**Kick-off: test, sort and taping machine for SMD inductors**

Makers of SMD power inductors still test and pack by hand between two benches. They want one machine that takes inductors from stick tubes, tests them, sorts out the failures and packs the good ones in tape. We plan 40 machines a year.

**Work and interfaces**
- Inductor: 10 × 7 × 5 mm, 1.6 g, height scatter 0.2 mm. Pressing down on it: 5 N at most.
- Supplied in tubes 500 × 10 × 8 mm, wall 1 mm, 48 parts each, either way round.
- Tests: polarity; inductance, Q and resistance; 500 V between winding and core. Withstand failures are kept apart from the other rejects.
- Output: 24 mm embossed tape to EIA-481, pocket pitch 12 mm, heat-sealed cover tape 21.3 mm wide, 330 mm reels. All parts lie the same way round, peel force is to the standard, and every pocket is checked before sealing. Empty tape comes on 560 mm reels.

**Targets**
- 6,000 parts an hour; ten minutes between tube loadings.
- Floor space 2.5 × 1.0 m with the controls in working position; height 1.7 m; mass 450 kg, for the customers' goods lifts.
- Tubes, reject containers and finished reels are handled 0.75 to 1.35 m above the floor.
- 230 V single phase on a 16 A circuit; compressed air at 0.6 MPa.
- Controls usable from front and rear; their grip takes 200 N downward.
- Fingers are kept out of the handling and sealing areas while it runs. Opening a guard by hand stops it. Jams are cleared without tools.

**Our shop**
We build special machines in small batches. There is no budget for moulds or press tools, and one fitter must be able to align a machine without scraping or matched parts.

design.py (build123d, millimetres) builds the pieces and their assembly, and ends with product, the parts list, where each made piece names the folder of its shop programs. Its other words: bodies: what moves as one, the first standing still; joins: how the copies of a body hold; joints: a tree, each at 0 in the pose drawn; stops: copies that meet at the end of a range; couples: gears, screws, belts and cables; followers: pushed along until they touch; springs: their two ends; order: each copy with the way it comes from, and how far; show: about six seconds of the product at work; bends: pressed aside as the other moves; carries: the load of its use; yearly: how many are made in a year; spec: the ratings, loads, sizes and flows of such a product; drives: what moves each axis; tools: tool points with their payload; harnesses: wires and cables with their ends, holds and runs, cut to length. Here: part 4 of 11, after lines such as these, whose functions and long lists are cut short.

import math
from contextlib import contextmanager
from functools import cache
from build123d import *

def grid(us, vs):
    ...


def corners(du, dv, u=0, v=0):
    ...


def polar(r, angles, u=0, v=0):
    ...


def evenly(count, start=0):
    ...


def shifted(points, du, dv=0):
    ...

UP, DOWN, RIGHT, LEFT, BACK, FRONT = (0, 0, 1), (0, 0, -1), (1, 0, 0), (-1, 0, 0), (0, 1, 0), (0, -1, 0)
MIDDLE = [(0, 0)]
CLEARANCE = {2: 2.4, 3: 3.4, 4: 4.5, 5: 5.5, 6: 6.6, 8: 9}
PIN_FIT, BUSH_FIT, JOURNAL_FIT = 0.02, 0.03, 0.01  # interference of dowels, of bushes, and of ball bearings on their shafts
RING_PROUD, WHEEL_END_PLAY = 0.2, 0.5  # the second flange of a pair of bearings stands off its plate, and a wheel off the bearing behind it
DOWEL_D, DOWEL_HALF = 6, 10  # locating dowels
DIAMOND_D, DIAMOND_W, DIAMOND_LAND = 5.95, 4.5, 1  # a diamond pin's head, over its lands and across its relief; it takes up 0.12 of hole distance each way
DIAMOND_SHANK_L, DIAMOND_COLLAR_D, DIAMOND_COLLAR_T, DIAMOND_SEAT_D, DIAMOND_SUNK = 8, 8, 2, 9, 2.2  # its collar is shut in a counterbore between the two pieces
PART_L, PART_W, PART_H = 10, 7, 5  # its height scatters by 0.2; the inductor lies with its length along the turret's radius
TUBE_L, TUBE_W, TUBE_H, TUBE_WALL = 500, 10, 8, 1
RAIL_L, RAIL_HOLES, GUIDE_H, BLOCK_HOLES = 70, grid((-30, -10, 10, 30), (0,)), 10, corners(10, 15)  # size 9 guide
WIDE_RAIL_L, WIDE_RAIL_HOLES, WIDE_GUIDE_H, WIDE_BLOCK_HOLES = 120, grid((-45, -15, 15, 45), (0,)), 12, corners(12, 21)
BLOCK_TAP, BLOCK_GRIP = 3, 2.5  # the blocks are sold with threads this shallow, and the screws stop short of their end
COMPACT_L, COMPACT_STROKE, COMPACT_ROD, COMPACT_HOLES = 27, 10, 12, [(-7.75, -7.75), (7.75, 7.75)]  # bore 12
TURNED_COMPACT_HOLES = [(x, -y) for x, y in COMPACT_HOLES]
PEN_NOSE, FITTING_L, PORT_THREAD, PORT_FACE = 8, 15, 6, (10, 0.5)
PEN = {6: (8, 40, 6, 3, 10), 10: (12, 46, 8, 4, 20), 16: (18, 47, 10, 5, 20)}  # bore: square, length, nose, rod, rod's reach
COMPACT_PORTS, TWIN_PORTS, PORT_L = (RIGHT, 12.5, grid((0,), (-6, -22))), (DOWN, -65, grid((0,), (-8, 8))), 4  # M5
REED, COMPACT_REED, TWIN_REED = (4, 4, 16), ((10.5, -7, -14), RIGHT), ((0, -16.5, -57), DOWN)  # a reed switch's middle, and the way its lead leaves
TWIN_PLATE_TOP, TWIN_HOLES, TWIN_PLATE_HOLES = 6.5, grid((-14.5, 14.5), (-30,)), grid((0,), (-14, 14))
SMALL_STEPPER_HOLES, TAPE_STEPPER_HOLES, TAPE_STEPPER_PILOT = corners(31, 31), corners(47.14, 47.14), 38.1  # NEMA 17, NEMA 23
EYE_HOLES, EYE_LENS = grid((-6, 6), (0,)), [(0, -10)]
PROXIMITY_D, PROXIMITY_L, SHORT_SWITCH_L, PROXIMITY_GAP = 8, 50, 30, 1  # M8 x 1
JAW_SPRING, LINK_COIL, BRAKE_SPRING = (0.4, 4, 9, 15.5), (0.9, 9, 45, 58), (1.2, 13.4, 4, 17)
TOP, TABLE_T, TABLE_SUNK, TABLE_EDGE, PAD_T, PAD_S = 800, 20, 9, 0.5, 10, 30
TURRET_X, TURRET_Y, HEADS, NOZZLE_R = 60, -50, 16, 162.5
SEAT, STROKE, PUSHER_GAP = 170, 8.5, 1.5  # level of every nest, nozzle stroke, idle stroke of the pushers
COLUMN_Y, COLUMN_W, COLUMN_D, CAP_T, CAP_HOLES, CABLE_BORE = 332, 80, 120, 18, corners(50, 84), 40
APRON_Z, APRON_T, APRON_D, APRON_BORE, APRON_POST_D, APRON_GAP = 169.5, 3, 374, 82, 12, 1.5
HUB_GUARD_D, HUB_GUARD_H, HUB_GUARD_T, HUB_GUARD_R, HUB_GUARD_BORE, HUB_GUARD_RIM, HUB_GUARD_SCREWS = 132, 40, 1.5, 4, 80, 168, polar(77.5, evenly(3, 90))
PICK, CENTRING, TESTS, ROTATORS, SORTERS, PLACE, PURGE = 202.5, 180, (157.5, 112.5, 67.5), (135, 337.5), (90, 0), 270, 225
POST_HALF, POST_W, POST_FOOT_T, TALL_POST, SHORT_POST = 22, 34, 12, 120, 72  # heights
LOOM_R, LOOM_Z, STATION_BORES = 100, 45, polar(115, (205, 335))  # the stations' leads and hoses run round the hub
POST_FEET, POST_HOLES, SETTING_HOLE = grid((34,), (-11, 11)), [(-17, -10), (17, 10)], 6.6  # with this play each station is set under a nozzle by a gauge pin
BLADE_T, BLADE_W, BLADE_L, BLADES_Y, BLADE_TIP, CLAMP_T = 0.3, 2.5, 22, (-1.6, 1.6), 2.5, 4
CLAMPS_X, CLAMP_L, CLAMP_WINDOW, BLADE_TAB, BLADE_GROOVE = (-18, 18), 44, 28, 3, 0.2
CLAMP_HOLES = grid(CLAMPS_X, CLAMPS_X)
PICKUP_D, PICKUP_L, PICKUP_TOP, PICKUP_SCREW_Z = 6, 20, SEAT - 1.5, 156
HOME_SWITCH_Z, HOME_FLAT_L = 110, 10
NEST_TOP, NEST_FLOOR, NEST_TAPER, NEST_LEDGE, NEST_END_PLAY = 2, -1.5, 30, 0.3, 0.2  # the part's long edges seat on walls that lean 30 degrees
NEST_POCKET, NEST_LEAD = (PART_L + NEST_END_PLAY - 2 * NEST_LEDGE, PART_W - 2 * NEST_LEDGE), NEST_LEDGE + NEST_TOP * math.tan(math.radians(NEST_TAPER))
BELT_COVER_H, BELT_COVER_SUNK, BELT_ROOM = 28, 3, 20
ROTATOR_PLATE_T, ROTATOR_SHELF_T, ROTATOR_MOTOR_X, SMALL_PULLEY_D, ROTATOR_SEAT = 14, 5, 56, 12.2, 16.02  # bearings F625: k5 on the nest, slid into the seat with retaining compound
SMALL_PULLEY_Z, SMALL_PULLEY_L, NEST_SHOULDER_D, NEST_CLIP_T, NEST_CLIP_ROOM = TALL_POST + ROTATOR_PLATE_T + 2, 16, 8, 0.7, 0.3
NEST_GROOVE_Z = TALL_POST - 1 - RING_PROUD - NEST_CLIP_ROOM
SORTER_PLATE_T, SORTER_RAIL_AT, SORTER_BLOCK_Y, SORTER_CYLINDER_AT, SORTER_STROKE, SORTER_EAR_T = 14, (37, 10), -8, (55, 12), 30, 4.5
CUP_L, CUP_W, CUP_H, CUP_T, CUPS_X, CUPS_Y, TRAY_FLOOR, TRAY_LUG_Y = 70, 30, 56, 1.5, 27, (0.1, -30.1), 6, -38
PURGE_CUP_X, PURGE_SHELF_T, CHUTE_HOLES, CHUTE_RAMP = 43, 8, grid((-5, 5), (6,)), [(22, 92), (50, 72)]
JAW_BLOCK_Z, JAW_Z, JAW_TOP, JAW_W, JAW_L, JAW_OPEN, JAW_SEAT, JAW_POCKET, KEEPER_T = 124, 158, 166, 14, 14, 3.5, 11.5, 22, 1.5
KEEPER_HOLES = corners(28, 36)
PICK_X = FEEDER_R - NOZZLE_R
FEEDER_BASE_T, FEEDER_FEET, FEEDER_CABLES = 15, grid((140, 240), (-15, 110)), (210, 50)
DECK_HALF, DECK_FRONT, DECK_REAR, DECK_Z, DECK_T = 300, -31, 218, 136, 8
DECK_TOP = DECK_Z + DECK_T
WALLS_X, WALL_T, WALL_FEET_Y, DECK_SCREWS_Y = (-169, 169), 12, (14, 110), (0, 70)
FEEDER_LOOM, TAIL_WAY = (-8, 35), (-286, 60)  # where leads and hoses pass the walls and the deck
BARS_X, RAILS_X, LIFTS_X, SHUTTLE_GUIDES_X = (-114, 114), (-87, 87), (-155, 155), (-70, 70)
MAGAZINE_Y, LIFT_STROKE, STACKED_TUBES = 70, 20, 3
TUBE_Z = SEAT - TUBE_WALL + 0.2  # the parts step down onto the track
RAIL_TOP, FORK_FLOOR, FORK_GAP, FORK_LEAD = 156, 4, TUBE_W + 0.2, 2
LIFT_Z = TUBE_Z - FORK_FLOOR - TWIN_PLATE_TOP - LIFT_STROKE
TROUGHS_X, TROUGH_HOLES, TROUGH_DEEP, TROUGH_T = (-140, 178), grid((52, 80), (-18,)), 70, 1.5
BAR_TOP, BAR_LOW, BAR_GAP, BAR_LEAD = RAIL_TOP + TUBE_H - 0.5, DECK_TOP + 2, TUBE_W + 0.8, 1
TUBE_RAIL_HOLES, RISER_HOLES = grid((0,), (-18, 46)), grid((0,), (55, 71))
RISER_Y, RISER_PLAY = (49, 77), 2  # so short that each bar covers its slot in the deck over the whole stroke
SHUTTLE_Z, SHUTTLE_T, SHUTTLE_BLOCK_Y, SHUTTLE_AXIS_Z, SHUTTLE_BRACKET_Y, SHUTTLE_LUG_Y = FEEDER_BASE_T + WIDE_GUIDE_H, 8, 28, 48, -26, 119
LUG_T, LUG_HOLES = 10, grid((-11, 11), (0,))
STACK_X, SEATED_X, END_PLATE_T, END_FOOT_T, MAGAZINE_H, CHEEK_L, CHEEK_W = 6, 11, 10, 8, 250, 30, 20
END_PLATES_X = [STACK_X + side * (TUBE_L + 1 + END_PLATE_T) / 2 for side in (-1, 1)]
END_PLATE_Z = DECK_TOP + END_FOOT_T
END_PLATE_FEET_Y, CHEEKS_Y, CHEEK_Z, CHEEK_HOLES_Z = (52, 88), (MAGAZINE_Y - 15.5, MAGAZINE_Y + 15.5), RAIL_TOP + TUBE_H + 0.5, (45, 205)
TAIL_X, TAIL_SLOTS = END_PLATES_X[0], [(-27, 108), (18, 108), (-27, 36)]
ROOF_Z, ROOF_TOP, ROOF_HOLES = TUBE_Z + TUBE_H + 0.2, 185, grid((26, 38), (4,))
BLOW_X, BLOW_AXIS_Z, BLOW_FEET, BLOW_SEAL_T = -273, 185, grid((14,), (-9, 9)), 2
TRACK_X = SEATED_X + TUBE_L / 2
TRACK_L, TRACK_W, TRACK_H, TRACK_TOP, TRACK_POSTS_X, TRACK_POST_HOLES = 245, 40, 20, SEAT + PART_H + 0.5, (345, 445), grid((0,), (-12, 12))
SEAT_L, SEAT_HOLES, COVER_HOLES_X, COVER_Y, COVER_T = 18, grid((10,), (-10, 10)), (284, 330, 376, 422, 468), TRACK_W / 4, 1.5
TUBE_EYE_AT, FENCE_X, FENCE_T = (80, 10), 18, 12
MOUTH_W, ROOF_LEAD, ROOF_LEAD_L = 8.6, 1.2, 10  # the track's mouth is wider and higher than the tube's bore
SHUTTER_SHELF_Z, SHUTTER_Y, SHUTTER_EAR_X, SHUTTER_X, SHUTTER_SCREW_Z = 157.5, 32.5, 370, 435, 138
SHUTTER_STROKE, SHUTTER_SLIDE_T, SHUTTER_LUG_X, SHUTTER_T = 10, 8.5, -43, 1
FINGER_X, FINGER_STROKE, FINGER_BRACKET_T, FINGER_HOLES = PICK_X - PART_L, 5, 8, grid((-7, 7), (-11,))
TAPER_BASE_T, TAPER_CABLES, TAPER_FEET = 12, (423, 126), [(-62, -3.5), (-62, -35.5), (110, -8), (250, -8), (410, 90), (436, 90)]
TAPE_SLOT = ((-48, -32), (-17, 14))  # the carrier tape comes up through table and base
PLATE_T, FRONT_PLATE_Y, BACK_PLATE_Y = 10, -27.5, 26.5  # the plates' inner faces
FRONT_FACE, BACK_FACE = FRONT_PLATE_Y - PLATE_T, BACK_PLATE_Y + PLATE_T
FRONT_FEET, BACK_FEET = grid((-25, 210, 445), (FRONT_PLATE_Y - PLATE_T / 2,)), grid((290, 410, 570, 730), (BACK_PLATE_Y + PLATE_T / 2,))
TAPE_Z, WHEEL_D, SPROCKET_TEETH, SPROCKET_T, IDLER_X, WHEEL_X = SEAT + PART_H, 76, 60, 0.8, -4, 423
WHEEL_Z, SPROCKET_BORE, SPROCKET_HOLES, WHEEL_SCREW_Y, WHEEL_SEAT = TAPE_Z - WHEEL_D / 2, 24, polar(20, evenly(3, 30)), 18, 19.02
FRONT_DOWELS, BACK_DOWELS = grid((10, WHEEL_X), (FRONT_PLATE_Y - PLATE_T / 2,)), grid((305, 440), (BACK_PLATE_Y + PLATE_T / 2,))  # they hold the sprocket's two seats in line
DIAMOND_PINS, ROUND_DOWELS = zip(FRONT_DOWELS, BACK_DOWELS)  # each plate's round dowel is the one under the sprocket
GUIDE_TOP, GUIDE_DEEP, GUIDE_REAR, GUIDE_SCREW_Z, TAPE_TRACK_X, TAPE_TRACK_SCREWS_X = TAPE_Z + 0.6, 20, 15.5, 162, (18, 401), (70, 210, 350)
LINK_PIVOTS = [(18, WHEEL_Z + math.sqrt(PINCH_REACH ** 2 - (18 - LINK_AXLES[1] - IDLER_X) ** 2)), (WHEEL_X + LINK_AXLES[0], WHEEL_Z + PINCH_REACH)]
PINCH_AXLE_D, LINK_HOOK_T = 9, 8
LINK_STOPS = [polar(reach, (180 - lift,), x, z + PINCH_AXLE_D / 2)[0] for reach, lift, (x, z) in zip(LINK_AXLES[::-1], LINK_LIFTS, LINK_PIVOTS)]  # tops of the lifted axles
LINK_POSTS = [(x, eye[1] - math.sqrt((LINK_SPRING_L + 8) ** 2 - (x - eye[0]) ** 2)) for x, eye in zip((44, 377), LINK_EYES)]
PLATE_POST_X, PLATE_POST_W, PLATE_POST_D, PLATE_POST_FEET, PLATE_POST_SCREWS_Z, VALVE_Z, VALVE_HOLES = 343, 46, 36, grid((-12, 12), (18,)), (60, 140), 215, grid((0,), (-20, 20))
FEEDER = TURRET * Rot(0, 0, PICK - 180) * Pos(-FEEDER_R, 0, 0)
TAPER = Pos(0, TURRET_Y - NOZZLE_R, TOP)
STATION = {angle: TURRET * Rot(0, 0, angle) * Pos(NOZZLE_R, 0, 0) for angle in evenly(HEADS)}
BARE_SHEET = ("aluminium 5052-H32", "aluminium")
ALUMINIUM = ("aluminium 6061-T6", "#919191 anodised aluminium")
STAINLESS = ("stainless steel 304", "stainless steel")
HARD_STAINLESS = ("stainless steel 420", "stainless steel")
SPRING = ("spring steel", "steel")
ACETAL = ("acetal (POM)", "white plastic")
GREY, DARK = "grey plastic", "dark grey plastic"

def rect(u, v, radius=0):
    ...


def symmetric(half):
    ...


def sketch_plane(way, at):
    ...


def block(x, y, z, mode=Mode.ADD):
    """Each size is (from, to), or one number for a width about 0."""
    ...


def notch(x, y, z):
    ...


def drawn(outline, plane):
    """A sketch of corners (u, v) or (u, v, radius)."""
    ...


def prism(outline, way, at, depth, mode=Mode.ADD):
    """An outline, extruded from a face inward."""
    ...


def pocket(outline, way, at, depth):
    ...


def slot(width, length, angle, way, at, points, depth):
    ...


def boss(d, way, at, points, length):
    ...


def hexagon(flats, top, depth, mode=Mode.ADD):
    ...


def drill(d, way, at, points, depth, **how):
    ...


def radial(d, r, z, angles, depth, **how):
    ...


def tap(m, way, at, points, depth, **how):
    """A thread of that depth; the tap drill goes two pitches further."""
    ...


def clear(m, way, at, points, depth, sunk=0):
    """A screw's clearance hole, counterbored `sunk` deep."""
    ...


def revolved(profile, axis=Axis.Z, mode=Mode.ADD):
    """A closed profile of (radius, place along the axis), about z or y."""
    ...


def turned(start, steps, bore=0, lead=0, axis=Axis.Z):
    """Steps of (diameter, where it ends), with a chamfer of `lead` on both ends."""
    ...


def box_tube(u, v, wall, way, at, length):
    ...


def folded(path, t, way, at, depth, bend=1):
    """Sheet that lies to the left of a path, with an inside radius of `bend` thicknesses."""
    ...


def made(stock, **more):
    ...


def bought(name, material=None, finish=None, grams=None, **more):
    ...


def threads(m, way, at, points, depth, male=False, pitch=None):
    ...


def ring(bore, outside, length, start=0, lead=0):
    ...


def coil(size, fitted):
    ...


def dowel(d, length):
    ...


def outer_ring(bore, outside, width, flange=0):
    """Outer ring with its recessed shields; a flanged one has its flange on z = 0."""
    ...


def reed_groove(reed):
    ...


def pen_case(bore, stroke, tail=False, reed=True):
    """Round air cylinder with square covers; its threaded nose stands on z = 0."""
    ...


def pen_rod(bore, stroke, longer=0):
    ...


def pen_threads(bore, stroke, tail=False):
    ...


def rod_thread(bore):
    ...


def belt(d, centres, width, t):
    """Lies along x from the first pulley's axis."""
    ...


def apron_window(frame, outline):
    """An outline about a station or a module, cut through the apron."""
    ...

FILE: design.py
@made(BARE_SHEET)
def make_apron():
    """The floor of the turret's guard, level with the nests; the cups are emptied below it. The windows for centring, tests and rotators are open to the rim, so that these stations slide out"""
    gap, rim, nest = APRON_GAP, APRON_D / 2 - NOZZLE_R + 5, CLAMP_L / 2 + 5
    stop, side, finger = TRACK_X + TRACK_L + gap, TRACK_W / 2 + gap, FINGER_X + PEN[6][0] / 2 + gap
    with BuildPart() as p:
        turned(0, [(APRON_D, APRON_T)], APRON_BORE)
        clear(4, UP, APRON_T, HUB_GUARD_SCREWS, APRON_T)
        for angle in ROTATORS:
            slot(22, 22 + rim, angle, UP, APRON_T, polar(NOZZLE_R + rim / 2, (angle,)), APRON_T)
        for angle in TESTS:
            apron_window(STATION[angle], rect((-nest, rim), 2 * nest))
        for angle in (*SORTERS, PURGE):
            apron_window(STATION[angle], rect(PART_L + 4, PART_W + 4))
        apron_window(STATION[CENTRING], rect((-18, rim), 44))
        apron_window(FEEDER, [(PICK_X - rim, side), (stop, side), (stop, -side - FINGER_BRACKET_T), (finger, -side - FINGER_BRACKET_T), (finger, -80), (PICK_X - rim, -80)])
        apron_window(TAPER, rect((TURRET_X - APRON_D / 2, TURRET_X + APRON_D / 2), (FRONT_FACE, GUIDE_REAR + gap)))
    return p.part


@made(("stainless steel 303", "stainless steel"), threads=threads(4, UP, -HUB_GUARD_T, MIDDLE, 8, male=True))
def make_apron_post():
    """Screws into the table through the hub guard's rim, by a pin in its cross hole"""
    length = APRON_Z - HUB_GUARD_T
    with BuildPart() as p:
        turned(-HUB_GUARD_T - 8, [(4, -HUB_GUARD_T), (3, 0), (APRON_POST_D, length)], lead=0.5)  # M4 with a relief
        tap(4, UP, length, MIDDLE, 10)
        radial(4.5, APRON_POST_D / 2, length - 25, (0,), APRON_POST_D)
    return p.part


# ======== Stations

def station_post(height, recess=False):
    with BuildPart() as p:
        prism([(-POST_HALF, -POST_W / 2), (45, -POST_W / 2, 6), (45, POST_W / 2, 6), (-POST_HALF, POST_W / 2)], UP, POST_FOOT_T, POST_FOOT_T)
        prism([(-POST_HALF, 0), (30, 0), (30, POST_FOOT_T), (POST_HALF, POST_FOOT_T, 6.5), (POST_HALF, height), (-POST_HALF, height)], BACK, POST_W / 2, POST_W)
        drill(SETTING_HOLE, UP, POST_FOOT_T, POST_FEET, POST_FOOT_T)
        tap(4, UP, height, POST_HOLES, 10)
        if recess:
            drill(22, UP, height, MIDDLE, 18)  # clears a rotator's spindle
            drill(PROXIMITY_D, LEFT, -POST_HALF, [(0, HOME_SWITCH_Z)], POST_HALF)  # M8 x 1 for its home switch
            drill(14, LEFT, -POST_HALF, [(0, LOOM_Z)], 2 * POST_HALF)  # leads pass inward
    return p.part


@made(ALUMINIUM)
def make_tall_post():
    return station_post(TALL_POST, recess=True)


@made(ALUMINIUM)
def make_short_post():
    return station_post(SHORT_POST)


@made(ACETAL)
def make_test_block():
    """Has grooves for four blades under the terminals and two under the core, and a bore for the pick-up coil.
    The blades stand proud for the clamp, and the part bends their tips 0.25 into the hollow, at 0.6 N each"""
    top, waist = SEAT - TALL_POST - BLADE_T + BLADE_GROOVE, 15
    with BuildPart() as p:
        prism(rect(CLAMP_L, CLAMP_L, 2), UP, top, top)
        pocket(rect(CLAMP_WINDOW, CLAMP_WINDOW, 3.5), UP, top, 2)
        for side in (-1, 1):  # the sorters' cups pass, and lift out, under its top
            pocket([(-16, side * 29), (-6, side * waist, 5), (6, side * waist, 5), (16, side * 29)][::side], DOWN, 0, top - 4)
        slot(BLADE_TAB, 12, 90, UP, top, grid(CLAMPS_X, (0,)), BLADE_GROOVE)  # take the blades' tabs
        slot(BLADE_TAB, 12, 0, UP, top, grid((0,), CLAMPS_X), BLADE_GROOVE)
        for y in BLADES_Y:
            notch(CLAMP_L, (y - BLADE_W / 2, y + BLADE_W / 2), (top - BLADE_GROOVE, top))
        notch(BLADE_W, CLAMP_L, (top - BLADE_GROOVE, top))
        drill(PICKUP_D, UP, top, MIDDLE, top)
        slot(10, 40, 0, DOWN, 0, [(-15, 0)], 30)  # the coil's lead leaves inward
        drill(4, BACK, waist, [(0, PICKUP_SCREW_Z - TALL_POST)], waist)  # M4 for the coil's set screw
        clear(4, UP, top, POST_HOLES, top, top - 22)
        tap(3, UP, top, CLAMP_HOLES, 10)
    return p.part


@made(("phosphor bronze", "gold"))
def make_contact_blade():
    """Touches a terminal, or the core between the terminals; the lead is soldered to its tail"""
    tab = CLAMPS_X[1] - BLADE_TIP
    with BuildPart() as p:
        prism(rect((0, BLADE_L), BLADE_W, 0.5), UP, BLADE_T / 2, BLADE_T)
        block((tab - BLADE_TAB / 2, tab + BLADE_TAB / 2), (0, BLADE_W), BLADE_T)
    return p.part


@made(ACETAL)
def make_blade_clamp():
    with BuildPart() as p:
        prism(rect(CLAMP_L, CLAMP_L, 2), UP, CLAMP_T, CLAMP_T)
        pocket(rect(CLAMP_WINDOW, CLAMP_WINDOW, 3.5), UP, CLAMP_T, CLAMP_T)
        clear(3, UP, CLAMP_T, CLAMP_HOLES, CLAMP_T)
    return p.part


@bought("pick-up coil 6 x 20 for a polarity tester, potted, with coaxial lead", "PBT", DARK, 2)
def make_pickup_coil():
    """The part's stray field reverses in it when the part lies the wrong way round."""
    return dowel(PICKUP_D - 0.1, PICKUP_L)


@made(ALUMINIUM)
def make_rotator_plate():
    with BuildPart() as p:
        prism(symmetric([(-POST_HALF, POST_W / 2, 2), (POST_HALF, POST_W / 2, 5), (30, 21, 5), (ROTATOR_MOTOR_X + 21, 21, 2)]), UP, ROTATOR_PLATE_T, ROTATOR_PLATE_T)
        notch((ROTATOR_MOTOR_X - 23, ROTATOR_MOTOR_X + 21), 42, (0, ROTATOR_PLATE_T - ROTATOR_SHELF_T))
        drill(ROTATOR_SEAT, UP, ROTATOR_PLATE_T, MIDDLE, ROTATOR_PLATE_T)
        drill(23, UP, ROTATOR_PLATE_T, [(ROTATOR_MOTOR_X, 0)], ROTATOR_PLATE_T)  # NEMA 17 face, with play to tension the belt
        drill(3.8, UP, ROTATOR_PLATE_T, shifted(SMALL_STEPPER_HOLES, ROTATOR_MOTOR_X), ROTATOR_PLATE_T)
        clear(4, UP, ROTATOR_PLATE_T, POST_HOLES, ROTATOR_PLATE_T, 5)
    return p.part


@made(ALUMINIUM)
def make_rotator_cover():
    """Shuts in the belt and both pulleys, and closes the apron's slot from below; the motor's four screws hold it."""
    with BuildPart() as p:
        prism(symmetric([(-13, 13, 5), (0, POST_W / 2), (POST_HALF, POST_W / 2, 5), (30, 21, 5), (ROTATOR_MOTOR_X + 21, 21, 2)]), UP, BELT_COVER_H, BELT_COVER_H)
        slot(BELT_ROOM, ROTATOR_MOTOR_X + BELT_ROOM, 0, DOWN, 0, [(ROTATOR_MOTOR_X / 2, 0)], BELT_ROOM)
        drill(19, UP, BELT_COVER_H, MIDDLE, BELT_COVER_H)
        drill(6, UP, BELT_COVER_H, [(ROTATOR_MOTOR_X, 0)], BELT_COVER_H)  # shows the motor's shaft
        clear(3, UP, BELT_COVER_H, shifted(SMALL_STEPPER_HOLES, ROTATOR_MOTOR_X), BELT_COVER_H, BELT_COVER_SUNK)
    return p.part


@bought("stepper motor 42, 24 V 1.5 A, 0.4 N m, with absolute encoder", "steel", "dark grey paint", 300, threads=threads(3, UP, 0, SMALL_STEPPER_HOLES, 6))
def make_small_stepper():
    with BuildPart() as p:
        block(42, 42, (-48, 0))
        chamfer(p.edges().filter_by(Axis.Z), 3)
        boss(22, UP, 0, MIDDLE, 2)
        drill(5.1, UP, 2, MIDDLE, 32)
        drill(3, UP, 0, SMALL_STEPPER_HOLES, 6)
    return p.part


@bought("stepper motor 42, 24 V 1.5 A, 0.4 N m, with absolute encoder", "steel", "steel", 8)
def make_small_stepper_shaft():
    return ring(0, 5, 53.9, -29.9)


@bought("timing pulley 2 mm pitch, 20 teeth, bore 5", "aluminium", "aluminium", 6, threads=threads(3, RIGHT, 8, [(0, 3.5)], 5.5))
def make_small_pulley():
    with BuildPart() as p:
        turned(0, [(16, 7.5), (SMALL_PULLEY_D, 14.5), (16, SMALL_PULLEY_L)], 5)
        drill(1.1, UP, 14.5, polar(SMALL_PULLEY_D / 2 - 0.2, evenly(20)), 7)
        radial(3, 8, 3.5, (0,), 8)
    return p.part


@bought("timing belt 152-2M-6", "rubber CR", "black rubber", 1.5)
def make_small_belt():
    return belt(SMALL_PULLEY_D, ROTATOR_MOTOR_X, 6, 0.8)


@bought("flanged ball bearing F625, 5 x 16 x 5", "steel", "steel", 1.5)
def make_small_bearing_inner():
    return ring(5, 8, 5, -4)

@bought("flanged ball bearing F625, 5 x 16 x 5", "steel", "steel", 4)
def make_small_bearing_outer():
    return outer_ring(8, 16, 5, 18)


@bought("inner ring spacer 5 x 7.5 x 6.2, ground", "steel", "steel", 1.2)
def make_nest_spacer():
    return ring(5.05, 7.5, ROTATOR_PLATE_T - 8 + RING_PROUD, -ROTATOR_PLATE_T + 4 - RING_PROUD)


@bought("DIN6799 4")
def make_small_clip():
    with BuildPart() as p:
        turned(0, [(9, NEST_CLIP_T)], 4)
        notch((0, 5), 3.3, (0, NEST_CLIP_T))
    return p.part


@made(("stainless steel 303", "stainless steel"))
def make_rotary_nest():
    """Turns the part under the nozzle, which presses it between the leaning walls, so that it stays square without play; z = 0 is the part's underside"""
    shoulder, groove, end = SMALL_PULLEY_Z + SMALL_PULLEY_L - SEAT, NEST_GROOVE_Z - SEAT, HOME_SWITCH_Z - HOME_FLAT_L / 2 - SEAT
    with BuildPart() as p:
        turned(end, [(5, groove - 0.75), (4, groove), (5 + JOURNAL_FIT / 2, shoulder), (NEST_SHOULDER_D, -10), (18, NEST_TOP)], lead=0.4)
        notch(6, (0.5, 3), (end, end + HOME_FLAT_L))  # the home switch finds this flat
        pocket(rect(*NEST_POCKET), UP, NEST_TOP, NEST_TOP - NEST_FLOOR)
        rim = drawn(rect(*[size + 2 * NEST_LEAD for size in NEST_POCKET], NEST_LEAD + 0.5), sketch_plane(UP, NEST_TOP))
        loft([drawn(rect(*NEST_POCKET, 0.5), sketch_plane(UP, NEST_TOP - NEST_LEAD / math.tan(math.radians(NEST_TAPER)))), rim], ruled=True, mode=Mode.SUBTRACT)
        drill(2.5, UP, NEST_TOP, corners(PART_L - 1, PART_W - 1), NEST_TOP - NEST_FLOOR)  # corner reliefs
    return p.part


@made(ALUMINIUM)
def make_sorter_plate():
    ear_x, ear_y = SORTER_CYLINDER_AT
    with BuildPart() as p:
        prism([(-POST_HALF, -17), (26, -17, 3), (26, -25), (46, -25), (46, ear_y - SORTER_EAR_T, 2), (ear_x + 7, ear_y - SORTER_EAR_T), (ear_x + 7, ear_y), (46, ear_y, 2),
               (46, 45), (26, 45), (26, 17, 3), (-POST_HALF, 17)], UP, SORTER_PLATE_T, SORTER_PLATE_T)
        clear(4, UP, SORTER_PLATE_T, POST_HOLES, SORTER_PLATE_T, 5)
        tap(3, UP, SORTER_PLATE_T, shifted([(v, u) for u, v in RAIL_HOLES], *SORTER_RAIL_AT), 8)
        drill(PEN[10][2] + 0.3, BACK, ear_y, [(ear_x, SORTER_PLATE_T / 2)], SORTER_EAR_T)  # the cylinder's nose goes through, and takes a nut
    return p.part


@made(ALUMINIUM)
def make_sorter_tray():
    """Two cups stand in its pocket; the lug below takes the cylinder's rod."""
    x, y = (CUPS_X - CUP_L / 2 - 0.3, CUPS_X + CUP_L / 2 + 0.3), (CUPS_Y[1] - CUP_W / 2 - 0.2, CUPS_Y[0] + CUP_W / 2 + 0.2)
    axis = (SORTER_CYLINDER_AT[0], -GUIDE_H - SORTER_PLATE_T / 2)
    with BuildPart() as p:
        prism([(-10, -40), (4, -47), (64, -47), (64, 17), (4, 17), (-10, 10)], UP, TRAY_FLOOR + 6, TRAY_FLOOR + 6)
        block((48, 64), (-47, TRAY_LUG_Y), (axis[1] - 6, 0))
        pocket(rect(x, y, 3), UP, TRAY_FLOOR + 6, 6)
        clear(3, UP, TRAY_FLOOR, shifted([(v, u) for u, v in BLOCK_HOLES], SORTER_RAIL_AT[0], SORTER_BLOCK_Y), TRAY_FLOOR, 3.5)
        tap(4, BACK, TRAY_LUG_Y, [axis], 9)
    return p.part


@made(STAINLESS)
def make_cup_wall():
    with BuildPart() as p:
        box_tube(CUP_L, CUP_W, CUP_T, DOWN, 0, CUP_H)
    return p.part


@made(STAINLESS)
def make_cup_floor():
    with BuildPart() as p:
        prism(rect(CUP_L, CUP_W, 2 * CUP_T), UP, CUP_T, CUP_T)
    return p.part


@bought("air cylinder 10 x 30, magnetic piston", "stainless steel", "stainless steel", 26, threads=pen_threads(10, SORTER_STROKE))
def make_sorter_cylinder():
    return pen_case(10, SORTER_STROKE)


@bought("air cylinder 10 x 30, magnetic piston", "stainless steel", "chrome", 9, threads=rod_thread(10))
def make_sorter_rod():
    return pen_rod(10, SORTER_STROKE)


@made(ALUMINIUM)
def make_purge_shelf():
    with BuildPart() as p:
        block((-POST_HALF - 10, PURGE_CUP_X + CUP_L / 2 + 2), POST_W, (0, PURGE_SHELF_T + 4))
        pocket(rect((PURGE_CUP_X - CUP_L / 2 - 0.3, PURGE_CUP_X + CUP_L / 2 + 0.3), CUP_W + 0.6, 3), UP, PURGE_SHELF_T + 4, 4)
        clear(4, UP, PURGE_SHELF_T + 4, POST_HOLES, PURGE_SHELF_T + 4, 8.5)
        tap(3, LEFT, -POST_HALF - 10, CHUTE_HOLES, 8)
    return p.part


@made(ALUMINIUM)
def make_purge_chute():
    """What is left on a nozzle falls through the apron and slides down its ramp of 35 degrees; its lip ends 5.5 above the cup, so that the cup lifts out of its pocket of 4."""
    (_, top), (end, lip) = CHUTE_RAMP
    with BuildPart() as p:
        prism([(-6, 0), (0, 0), (0, lip - 1, 4.5), (end, lip - 1), (end, top), (-6, top)], BACK, 12, 24)
        pocket([*CHUTE_RAMP, (end, top)], BACK, 9, 18)
        clear(3, LEFT, -6, CHUTE_HOLES, 6)
    return p.part


@made(ALUMINIUM)
def make_centring_stand():
    """The cylinder hangs under its top, in which two jaws slide."""
    with BuildPart() as p:
        prism([(-28, 0), (59, 0), (59, 4), (46, POST_FOOT_T), (-18, POST_FOOT_T, 5.5), (-18, JAW_BLOCK_Z, 5.5), (20, JAW_BLOCK_Z), (20, JAW_TOP), (-28, JAW_TOP)], BACK, 25, 50)
        fillet(p.edges().filter_by(Axis.Z).group_by(Axis.X)[-1], 3)
        pocket(rect(JAW_W, 2 * JAW_POCKET, 3), UP, JAW_TOP, JAW_TOP - JAW_Z)
        drill(10, DOWN, JAW_BLOCK_Z, MIDDLE, JAW_Z - JAW_BLOCK_Z)
        drill(SETTING_HOLE, UP, POST_FOOT_T, POST_FEET, POST_FOOT_T)
        tap(3, DOWN, JAW_BLOCK_Z, TURNED_COMPACT_HOLES, 8)
        drill(7, UP, POST_FOOT_T, TURNED_COMPACT_HOLES, POST_FOOT_T)  # drill and key reach the cylinder's screws through these
        tap(3, UP, JAW_TOP, KEEPER_HOLES, 8)
    return p.part


CONE_TAPER = 0.2  # jaw travel for each millimetre of the cone's
JAW_TRAVEL = CONE_TAPER * COMPACT_STROKE


@made(HARD_STAINLESS)
def make_centring_cone():
    """Rises between the jaws to open them"""
    foot = JAW_Z - JAW_BLOCK_Z - COMPACT_ROD - COMPACT_STROKE
    with BuildPart() as p:
        revolved([(0, 0), (4.5, 0), (4.5, foot - 1), (JAW_OPEN + CONE_TAPER, foot - 1), (JAW_OPEN - 11 * CONE_TAPER, foot + 11), (0, foot + 11)])
        tap(5, DOWN, 0, MIDDLE, 9, tip=140)
    return p.part


@made(HARD_STAINLESS)
def make_centring_jaw():
    """Its flared notch squares the part on the nozzle; y = 0 is its lower front edge"""
    height, floor = JAW_TOP - JAW_Z - 0.05, PART_W / 2 - JAW_OPEN + JAW_TRAVEL - 0.2  # it meets the part before the cone stops it
    with BuildPart() as p:
        prism([(0, 0), (JAW_L, 0), (JAW_L, height), (6, height), (6, 16), (-CONE_TAPER, 16), (-CONE_TAPER, 1)], RIGHT, JAW_W / 2 - 0.025, JAW_W - 0.05)
        pocket([(-6, -1), (6, -1), (PART_L / 2 + 0.05, floor), (-PART_L / 2 - 0.05, floor)], UP, 16, 5)
        drill(4.5, BACK, JAW_L, [(0, 4)], JAW_L + JAW_OPEN - JAW_SEAT)
    return p.part


@made(SPRING)
def make_jaw_spring():
    return coil(JAW_SPRING, JAW_POCKET - JAW_SEAT)  # 2 N on the part


@made(STAINLESS)
def make_jaw_keeper():
    with BuildPart() as p:
        prism(rect(38, 48, 2), UP, KEEPER_T, KEEPER_T)
        pocket(rect(JAW_W + 2, 2 * (JAW_OPEN + 6), 0.5), UP, KEEPER_T, KEEPER_T)
        clear(3, UP, KEEPER_T, KEEPER_HOLES, KEEPER_T)
    return p.part


# ======== Tube feeder

def across(points, du=0, dv=0):
    """A guide's holes when it runs along the second axis."""
    return [(v + du, u + dv) for u, v in points]


@made(ALUMINIUM)
def make_feeder_base():
    outline = [(-DECK_HALF, -87), (358, -87), (358, DECK_FRONT, 5), (476, DECK_FRONT), (476, 44), (456, 54), (329, 54, 5), (329, 128), (-DECK_HALF, 128)]
    with BuildPart() as p:
        prism(outline, UP, FEEDER_BASE_T, FEEDER_BASE_T)
        clear(8, UP, FEEDER_BASE_T, FEEDER_FEET, FEEDER_BASE_T, TABLE_SUNK)
        clear(5, DOWN, 0, grid(WALLS_X, WALL_FEET_Y) + [hole for x in TRACK_POSTS_X for hole in shifted(TRACK_POST_HOLES, x)], FEEDER_BASE_T, 6)
        tap(3, UP, FEEDER_BASE_T, [hole for x in SHUTTLE_GUIDES_X for hole in across(WIDE_RAIL_HOLES, x, SHUTTLE_BLOCK_Y + MAGAZINE_Y / 2)], 8)
        tap(4, UP, FEEDER_BASE_T, shifted(LUG_HOLES, 0, SHUTTLE_BRACKET_Y), 10)
        drill(CABLE_BORE, UP, FEEDER_BASE_T, [FEEDER_CABLES], FEEDER_BASE_T)
    return p.part


@made(ALUMINIUM)
def make_feeder_wall():
    """Carries the deck and one lift cylinder"""
    height = DECK_Z - FEEDER_BASE_T
    with BuildPart() as p:
        block(WALL_T, (-25, 125), (0, height))
        pocket(rect((30, 105), (30, 90), 10), RIGHT, WALL_T / 2, WALL_T)
        slot(22, 32, 90, RIGHT, WALL_T / 2, shifted([FEEDER_LOOM], 0, -FEEDER_BASE_T), WALL_T)
        tap(5, DOWN, 0, grid((0,), WALL_FEET_Y), 13)
        tap(4, UP, height, grid((0,), DECK_SCREWS_Y), 11)
        tap(3, RIGHT, WALL_T / 2, shifted(TWIN_HOLES, 0, LIFT_Z - FEEDER_BASE_T), WALL_T)
    return p.part


@made(ALUMINIUM)
def make_deck():
    outline = [(-DECK_HALF, DECK_FRONT), (268, DECK_FRONT), (268, 42, 4), (DECK_HALF, 42), (DECK_HALF, DECK_REAR, 10), (-DECK_HALF, DECK_REAR, 10)]
    troughs = shifted(TROUGH_HOLES, TROUGHS_X[1]) + [(TROUGHS_X[0] - x, y) for x, y in TROUGH_HOLES]
    with BuildPart() as p:
        prism(outline, UP, DECK_T, DECK_T)
        for x in BARS_X:
            pocket(rect((x - 7, x + 7), (RISER_Y[0] - RISER_PLAY, RISER_Y[1] + MAGAZINE_Y + RISER_PLAY), 3), UP, DECK_T, DECK_T)  # the shuttle's risers run here
        for x in LIFTS_X:
            pocket(rect((x - 9, x + 9), 40, 3), UP, DECK_T, DECK_T)
        clear(4, UP, DECK_T, grid(WALLS_X, DECK_SCREWS_Y), DECK_T, 4.5)
        clear(4, UP, DECK_T, grid(END_PLATES_X[1:], END_PLATE_FEET_Y), DECK_T)
        tap(4, UP, DECK_T, [hole for x in RAILS_X for hole in shifted(TUBE_RAIL_HOLES, x)] + troughs, DECK_T)
        tap(5, UP, DECK_T, shifted(TAIL_SLOTS, TAIL_X), DECK_T)
        slot(12, 22, 0, UP, DECK_T, [TAIL_WAY], DECK_T)
    return p.part


@made(ALUMINIUM)
def make_shuttle_plate():
    tail = SHUTTLE_LUG_Y + LUG_T / 2
    with BuildPart() as p:
        prism([(-122, 8), (122, 8), (122, 78), (20, 78, 8), (20, tail), (-20, tail), (-20, 78, 8), (-122, 78)], UP, SHUTTLE_T, SHUTTLE_T)
        clear(3, UP, SHUTTLE_T, [hole for x in SHUTTLE_GUIDES_X for hole in across(WIDE_BLOCK_HOLES, x, SHUTTLE_BLOCK_Y)], SHUTTLE_T, BLOCK_GRIP)
        clear(4, UP, SHUTTLE_T, [hole for x in BARS_X for hole in shifted(RISER_HOLES, x)], SHUTTLE_T)
        tap(4, UP, SHUTTLE_T, shifted(LUG_HOLES, 0, SHUTTLE_LUG_Y), SHUTTLE_T)
    return p.part


@made(ALUMINIUM)
def make_shuttle_riser():
    height = BAR_LOW - SHUTTLE_Z - SHUTTLE_T
    with BuildPart() as p:
        block(12, RISER_Y, (0, height))
        tap(4, DOWN, 0, RISER_HOLES, 10)
        tap(4, UP, height, RISER_HOLES, 10)
    return p.part


@made(ALUMINIUM)
def make_shuttle_bar():
    """The notch takes the lowest tube, the tail holds up the stack, and the nose pushes the empty tube off."""
    height = BAR_TOP - BAR_LOW
    with BuildPart() as p:
        prism([(-10, -27, 3), (10, -27, 3), (10, 40, 2.5), (15, 40), (15, 150), (-15, 150), (-15, 40), (-10, 40, 2.5)], UP, height, height)
        notch(30, BAR_GAP, (height - TUBE_H, height))
        chamfer(p.edges().group_by(Axis.Z)[-1].filter_by(Axis.X).filter_by_position(Axis.Y, -BAR_GAP, BAR_GAP), BAR_LEAD)  # a bowed tube rides up
        clear(4, UP, height, RISER_HOLES, height, 5.5)
    return p.part


def cylinder_lug(axis_z, thread):
    with BuildPart() as p:
        block(32, LUG_T, (0, axis_z + 9))
        drill(thread, BACK, LUG_T / 2, [(0, axis_z)], LUG_T)
        clear(4, DOWN, 0, LUG_HOLES, axis_z + 9)
    return p.part


@made(ALUMINIUM)
def make_shuttle_lug():
    return cylinder_lug(SHUTTLE_AXIS_Z - SHUTTLE_Z - SHUTTLE_T, 5)  # M5 for the rod


@made(ALUMINIUM)
def make_shuttle_bracket():
    return cylinder_lug(SHUTTLE_AXIS_Z - FEEDER_BASE_T, 10)  # M10 x 1 for the cylinder's tail


SHUTTLE_CYLINDER_L = PEN[16][1] + MAGAZINE_Y


@bought("air cylinder 16 x 70, tail thread, magnetic piston", "stainless steel", "stainless steel", 60, threads=pen_threads(16, MAGAZINE_Y, tail=True))
def make_shuttle_cylinder():
    return pen_case(16, MAGAZINE_Y, tail=True)


@bought("air cylinder 16 x 70, tail thread, magnetic piston", "stainless steel", "chrome", 22, threads=rod_thread(16))
def make_shuttle_rod():
    return pen_rod(16, MAGAZINE_Y)


@made(STAINLESS)
def make_tube_rail():
    height = RAIL_TOP - DECK_TOP
    with BuildPart() as p:
        prism([(DECK_FRONT, 0), (MAGAZINE_Y + 5, 0), (MAGAZINE_Y + 5, height), (DECK_FRONT + 6, height), (DECK_FRONT, height - 6)], RIGHT, 8, 16)
        clear(4, UP, height, TUBE_RAIL_HOLES, height, 7)
    return p.part


@bought("twin-rod air cylinder 6 x 20, magnetic piston", "aluminium", "aluminium", 75, threads=threads(5, *TWIN_PORTS, PORT_L))
def make_lift_cylinder():
    with BuildPart() as p:
        prism(rect(16, 37, 1), UP, 0, 65)
        drill(4.05, UP, 0, grid((0,), (-8, 8)), 20)
        drill(6, UP, -18, grid((0,), (-8, 8)), LIFT_STROKE + 8)
        clear(3, RIGHT, 8, TWIN_HOLES, 16)
        drill(5, *TWIN_PORTS, PORT_L)
        reed_groove(TWIN_REED)
    return p.part


@bought("twin-rod air cylinder 6 x 20, magnetic piston", "stainless steel", "chrome", 20, threads=threads(3, UP, TWIN_PLATE_TOP, TWIN_PLATE_HOLES, 5.5))
def make_lift_rods():
    with BuildPart() as p:
        block(14, 35, (1, TWIN_PLATE_TOP))
        boss(4, DOWN, 1, grid((0,), (-8, 8)), LIFT_STROKE + 19)
        boss(5.95, DOWN, -LIFT_STROKE - 18, grid((0,), (-8, 8)), 8)
        drill(3, UP, TWIN_PLATE_TOP, TWIN_PLATE_HOLES, 5.5)
    return p.part


@made(ALUMINIUM)
def make_lift_fork():
    half, top, lead = FORK_GAP / 2, FORK_FLOOR + 5, FORK_LEAD
    with BuildPart() as p:
        prism(rect(30, 62, 4), UP, top, top)
        pocket([(-half, FORK_FLOOR), (half, FORK_FLOOR), (half, top - lead), (half + lead, top), (-half - lead, top), (-half, top - lead)], RIGHT, 15, 30)
        clear(3, UP, top, TWIN_PLATE_HOLES, top, 4)
    return p.part


@made(ALUMINIUM)
def make_tail_plate():
    """Slots set the magazine and the blow head to the tube's length."""
    with BuildPart() as p:
        block((-DECK_HALF - TAIL_X, 35.5), (DECK_FRONT, 118), (0, END_FOOT_T))
        slot(CLEARANCE[5], 26, 0, UP, END_FOOT_T, TAIL_SLOTS, END_FOOT_T)
        slot(11, 31.5, 0, UP, END_FOOT_T, TAIL_SLOTS, 4)
        slot(12, 22, 0, UP, END_FOOT_T, shifted([TAIL_WAY], -TAIL_X), END_FOOT_T)
        clear(4, DOWN, 0, grid((0,), END_PLATE_FEET_Y) + shifted(BLOW_FEET, BLOW_X - TAIL_X), END_FOOT_T, 4.5)
    return p.part


@made(ALUMINIUM)
def make_magazine_foot():
    with BuildPart() as p:
        block((-43, END_PLATE_T / 2), (24, 97), (0, END_FOOT_T))
        clear(4, DOWN, 0, grid((0,), END_PLATE_FEET_Y), END_FOOT_T)
    return p.part


@made(ALUMINIUM)
def make_magazine_end():
    with BuildPart() as p:
        prism([(21, 0), (97, 0), (97, MAGAZINE_H), (43, MAGAZINE_H), (43, 62, 10), (21, 40)], RIGHT, END_PLATE_T / 2, END_PLATE_T)
        tap(4, DOWN, 0, grid((0,), END_PLATE_FEET_Y), 11)
        clear(4, RIGHT, END_PLATE_T / 2, grid(CHEEKS_Y, CHEEK_HOLES_Z), END_PLATE_T)
        clear(3, RIGHT, END_PLATE_T / 2, shifted(ROOF_HOLES, 0, ROOF_Z - END_PLATE_Z), END_PLATE_T)
    return p.part


@made(ALUMINIUM)
def make_magazine_cheek():
    """Ends one tube above the rails, so that only the lowest tube can leave."""
    with BuildPart() as p:
        block((0, CHEEK_L), CHEEK_W, (0, END_PLATE_Z + MAGAZINE_H - CHEEK_Z))
        chamfer(p.edges().filter_by(Axis.X).group_by(Axis.Z)[-1], 8)
        tap(4, LEFT, 0, shifted(grid((0,), CHEEK_HOLES_Z), 0, END_PLATE_Z - CHEEK_Z), 12)
    return p.part


@made(ALUMINIUM)
def make_tail_roof():
    """The forks lift the tube's rear end to just under it."""
    t = ROOF_TOP - ROOF_Z
    with BuildPart() as p:
        prism([(0, 21), (7.5, 21, 3), (7.5, -24), (47, -24, 4), (47, 32, 4), (24, 32, 3), (24, 43), (0, 43)], UP, t, t)
        slot(6, 24, 0, UP, t, [(26, 0)], t)
        tap(3, LEFT, 0, ROOF_HOLES, 8)
    return p.part


@made(ALUMINIUM)
def make_blow_bracket():
    axis = BLOW_AXIS_Z - END_PLATE_Z
    with BuildPart() as p:
        prism([(0, 0), (27, 0), (27, axis - 18.1), (10, axis - 18.1), (10, axis + 14), (0, axis + 14)], BACK, 17, 34)  # the ledge keeps the nozzle from turning
        drill(7, LEFT, 0, [(0, axis)], 10)
        tap(3, LEFT, 0, shifted(COMPACT_HOLES, 0, axis), 10)
        tap(4, DOWN, 0, BLOW_FEET, 10)
    return p.part


BLOW_PORT = (6, TUBE_Z + TUBE_H / 2 - BLOW_AXIS_Z)


@made(STAINLESS)
def make_blow_nozzle():
    """Pushes the tube against the track and blows into it."""
    with BuildPart() as p:
        block((0, 12), 16, (-18, 7))
        tap(5, LEFT, 0, MIDDLE, 12)
        drill(5, FRONT, -8, [BLOW_PORT], 5)
        drill(4.2, FRONT, -8, [BLOW_PORT], 10)
        drill(3, RIGHT, 12, [(0, BLOW_PORT[1])], 6)
    return p.part


@bought("rubber washer 4 x 12 x 2, self-adhesive", "rubber NBR", "black rubber", 0.3)
def make_blow_seal():
    return ring(4, 12, BLOW_SEAL_T)


@bought("antistatic stick tube 500 x 10 x 8, for 48 inductors", "PVC", GREY, 22)
def make_stick_tube():
    with BuildPart() as p:
        block(TUBE_L, TUBE_W, (0, TUBE_H))
        notch(TUBE_L, TUBE_W - 2 * TUBE_WALL, (TUBE_WALL, TUBE_H - TUBE_WALL))
    return p.part


@made(ALUMINIUM)
def make_track_post():
    height = TRACK_TOP - TRACK_H - FEEDER_BASE_T
    with BuildPart() as p:
        block(20, TRACK_W, (0, height))
        tap(5, DOWN, 0, TRACK_POST_HOLES, 13)
        tap(4, UP, height, TRACK_POST_HOLES, 10)
        tap(4, BACK, TRACK_W / 2, [(0, SHUTTER_SCREW_Z - FEEDER_BASE_T)], 12)
    return p.part


@made(STAINLESS)
def make_feed_track():
    """The groove's end is the stop under the nozzle."""
    stop, floor, finger = PICK_X + PART_L / 2 - TRACK_X, TRACK_TOP - SEAT, (FINGER_X - TRACK_X, SEAT + PART_H / 2 - TRACK_TOP)
    with BuildPart() as p:
        block((0, TRACK_L), TRACK_W, (-TRACK_H, 0))
        pocket([(0, -MOUTH_W / 2), (6, -3.7), (stop, -3.7), (stop, 3.7), (6, 3.7), (0, MOUTH_W / 2)], UP, 0, floor)
        drill(3, UP, 0, grid((stop - 0.8,), (-2.9, 2.9)), floor)  # corner reliefs
        clear(4, UP, 0, [hole for x in TRACK_POSTS_X for hole in shifted(TRACK_POST_HOLES, x - TRACK_X)], TRACK_H, 8)
        tap(3, UP, 0, SEAT_HOLES + shifted(grid(COVER_HOLES_X, (-COVER_Y, COVER_Y)), -TRACK_X), 7)
        drill(3.4, FRONT, -TRACK_W / 2, [finger], TRACK_W / 2)
        tap(3, FRONT, -TRACK_W / 2, shifted(FINGER_HOLES, *finger), 7)
        tap(4, DOWN, -TRACK_H, [(PICK_X - TRACK_X, 0)], TRACK_H - floor)  # sensor under the first part
    return p.part


@bought("reflex fibre sensor head M4", "stainless steel", "stainless steel", 3, threads=threads(4, UP, 0, MIDDLE, 14, male=True))
def make_fibre_head():
    with BuildPart() as p:
        turned(-14, [(4, 0), (3, 10)])
        hexagon(7, 2.5, 2.5)
    return p.part


@made(STAINLESS)
def make_track_cover():
    """The two butt on each other and on the tube seat, so that the tube's air drives the parts on to the stop."""
    with BuildPart() as p:
        prism(rect((SEAT_L, PICK_X - PART_L / 2 - 0.5 - TRACK_X), TRACK_W - 2 * COVER_Y, 0.5), UP, COVER_T, COVER_T)
        clear(3, UP, COVER_T, shifted(grid(COVER_HOLES_X, (0,)), -TRACK_X), COVER_T)
    return p.part


@made(ALUMINIUM)
def make_tube_seat():
    """A roof over the tube's mouth, with a fence along the tube that carries its sensor."""
    end = FENCE_X - TRACK_X
    with BuildPart() as p:
        prism([(end, 5.5), (-28, 5.5, 3), (-28, -17, 2), (SEAT_L, -17, 2), (SEAT_L, 15, 2), (end, 15)], UP, FENCE_T, FENCE_T)
        pocket(rect((-32, 0), (-18, 5.5)), DOWN, 0, ROOF_Z - TRACK_TOP)  # the tube's end shuts against this step and the track
        drill(5, DOWN, 0, [(-2.5, 5.5)], ROOF_Z - TRACK_TOP)  # corner relief
        pocket([(0, 0), (ROOF_LEAD_L, 0), (0, ROOF_LEAD)], BACK, MOUTH_W / 2, MOUTH_W)  # leads a lifted part down under the track's roof
        clear(3, UP, FENCE_T, SEAT_HOLES, FENCE_T, 5.5)
        tap(3, UP, FENCE_T, shifted(EYE_HOLES, TUBE_EYE_AT[0] - TRACK_X, TUBE_EYE_AT[1]), FENCE_T)
    return p.part


@made(ALUMINIUM)
def make_shutter_shelf():
    half, axis = SHUTTER_Y - TRACK_W / 2, GUIDE_H + SHUTTER_SLIDE_T / 2
    with BuildPart() as p:
        block((-50, 100), 2 * half, (-26, 0))
        block((0, PEN_NOSE), 2 * half, (0, axis + 6))
        drill(PEN[6][2], LEFT, 0, [(0, axis)], PEN_NOSE)  # M6
        tap(3, UP, 0, shifted(RAIL_HOLES, SHUTTER_X - SHUTTER_EAR_X), 7)
        clear(4, BACK, half, shifted(grid(TRACK_POSTS_X, (SHUTTER_SCREW_Z,)), -SHUTTER_EAR_X, -SHUTTER_SHELF_Z), 2 * half, 4.5)
    return p.part


@made(ALUMINIUM)
def make_shutter_slide():
    with BuildPart() as p:
        block((SHUTTER_LUG_X, 15), 20, (0, SHUTTER_SLIDE_T))
        drill(3.2, DOWN, 0, BLOCK_HOLES, SHUTTER_SLIDE_T)
        tap(3, LEFT, SHUTTER_LUG_X, [(0, SHUTTER_SLIDE_T / 2)], 8)
    return p.part


@made(("stainless spring steel 301", "stainless steel"))
def make_shutter():
    """Its tip covers the first part while the air blows"""
    with BuildPart() as p:
        prism([(-12, -11), (68, -11, 2), (68, -36.5, 1), (78, -36.5, 1), (78, -2, 4), (24, -2), (12, 11), (-12, 11)], UP, SHUTTER_T, SHUTTER_T)
        clear(3, UP, SHUTTER_T, BLOCK_HOLES, SHUTTER_T)
    return p.part


@bought("air cylinder 6 x 10, spring return, magnetic piston", "stainless steel", "stainless steel", 13, threads=pen_threads(6, SHUTTER_STROKE))
def make_shutter_cylinder():
    return pen_case(6, SHUTTER_STROKE)


@bought("air cylinder 6 x 10, spring return, magnetic piston", "stainless steel", "chrome", 4, threads=rod_thread(6))
def make_shutter_rod():
    return pen_rod(6, SHUTTER_STROKE)


@bought("air cylinder 6 x 5, spring return, plain rod", "stainless steel", "stainless steel", 12, threads=pen_threads(6, FINGER_STROKE))
def make_finger_cylinder():
    return pen_case(6, FINGER_STROKE, reed=False)


@bought("air cylinder 6 x 5, spring return, plain rod", "stainless steel", "chrome", 4)
def make_finger_rod():
    return pen_rod(6, FINGER_STROKE, 2.5)


@made(ALUMINIUM)
def make_finger_bracket():
    with BuildPart() as p:
        block(24, (-FINGER_BRACKET_T, 0), (-16, 5))
        drill(PEN[6][2], BACK, 0, MIDDLE, FINGER_BRACKET_T)  # M6
        clear(3, BACK, 0, FINGER_HOLES, FINGER_BRACKET_T)
    return p.part


def trough(mirrored):
    """Hangs under the deck's front edge and catches one end of the empty tubes."""
    length, deep, t = 124, TROUGH_DEEP, TROUGH_T
    with BuildPart() as p:
        folded([(-10, 0), (-33, 0), (-33, -deep), (-74, -deep), (-84, -30)], t, LEFT, 0, length - 2 * t)
        folded([(length - 20, -deep - t), (length, -deep - t), (length, -30)], t, BACK, -36, 35)
        notch((0, 40), 80, (-4, 0))
        clear(4, UP, 0, TROUGH_HOLES, t)
        if mirrored:
            mirror(about=Plane.YZ, mode=Mode.REPLACE)
    return p.part


@made(STAINLESS)
def make_right_trough():
    return trough(False)


@made(STAINLESS)
def make_left_trough():
    return trough(True)


# ======== Taper

@made(ALUMINIUM)
def make_taper_base():
    outline = [(-76, -49.5, 4), (460, -49.5), (460, BACK_PLATE_Y - 1.5, 6), (800, BACK_PLATE_Y - 1.5), (800, 99.5), (794, 105.5), (396, 105.5), (396, 72.5, 6), (326, 72.5), (320, 66.5),
               (320, BACK_FACE + 1.5, 6), (270, BACK_FACE + 1.5), (270, GUIDE_REAR, 6), (110, GUIDE_REAR), (100, 22), (-54, 22), (-76, 0)]
    with BuildPart() as p:
        prism(outline, UP, TAPER_BASE_T, TAPER_BASE_T)
        pocket(rect(*TAPE_SLOT, 5), UP, TAPER_BASE_T, TAPER_BASE_T)
        clear(6, UP, TAPER_BASE_T, TAPER_FEET, TAPER_BASE_T, 6)
        clear(5, DOWN, 0, FRONT_FEET + BACK_FEET + shifted(PLATE_POST_FEET, PLATE_POST_X, BACK_FACE), TAPER_BASE_T, 6)
        tap(6, UP, TAPER_BASE_T, grid((455, 547), (92.5,)), TAPER_BASE_T)
        drill(DOWEL_D - PIN_FIT, UP, TAPER_BASE_T, FRONT_DOWELS + BACK_DOWELS, TAPER_BASE_T)
        drill(DIAMOND_SEAT_D, UP, TAPER_BASE_T, DIAMOND_PINS, DIAMOND_SUNK)
    return p.part


@bought("ISO2338 6x20")
def make_locating_dowel():
    return dowel(DOWEL_D, 2 * DOWEL_HALF)


@bought("diamond locating pin, shank 6 m6 x 8, collar 8 x 2, head 5.95 x 10, hardened and ground", "steel", "steel", 3.8)
def make_diamond_pin():
    """Its collar stands on z = 0, and its head is relieved along x, which points at the round dowel or spigot"""
    r, top = DIAMOND_D / 2, DIAMOND_COLLAR_T + DOWEL_HALF
    relief = [(DIAMOND_W / 2, 0), *symmetric([(DIAMOND_LAND / 2, r), (DOWEL_D, r)])]
    with BuildPart() as p:
        turned(-DIAMOND_SHANK_L, [(DOWEL_D, 0), (DIAMOND_COLLAR_D, DIAMOND_COLLAR_T), (DIAMOND_D, top)], lead=DOWEL_D / 10)
        for side in (-1, 1):
            pocket([(side * x, y) for x, y in relief], UP, top, DOWEL_HALF)
    return p.part

@made(ALUMINIUM)
def make_front_plate():
    """The ear of each pinch link ends in a hook, which stops the lifted roller's axle."""
    left, right = ([(back, z + LINK_HOOK_T, 3), (x - 4, z + LINK_HOOK_T, 3), (x - 4, z, 2), (throat, z, 4)] for (x, z), (throat, back) in zip(LINK_STOPS, ((7, 30), (444, 464))))
    outline = [(-44, TAPER_BASE_T), (464, TAPER_BASE_T), *right, (444, 172, 4), (30, 172, 4), *left, (7, 166, 4), (-44, 166, 3)]
    with BuildPart() as p:
        prism(outline, BACK, 0, PLATE_T)
        for x in ((70, 200), (220, 350)):
            pocket(rect(x, (45, 135), 12), BACK, 0, PLATE_T)
        drill(WHEEL_SEAT, BACK, 0, grid((IDLER_X, WHEEL_X), (WHEEL_Z,)), PLATE_T)
        tap(5, BACK, 0, LINK_PIVOTS + LINK_POSTS, PLATE_T)
        clear(4, FRONT, -PLATE_T, grid(TAPE_TRACK_SCREWS_X, (GUIDE_SCREW_Z,)), PLATE_T, 4.5)
        tap(5, DOWN, TAPER_BASE_T, shifted(FRONT_FEET, 0, -FRONT_PLATE_Y), 12)
        drill(DOWEL_D, DOWN, TAPER_BASE_T, shifted(FRONT_DOWELS, 0, -FRONT_PLATE_Y), DOWEL_HALF + 2, tip=118)
    return p.part
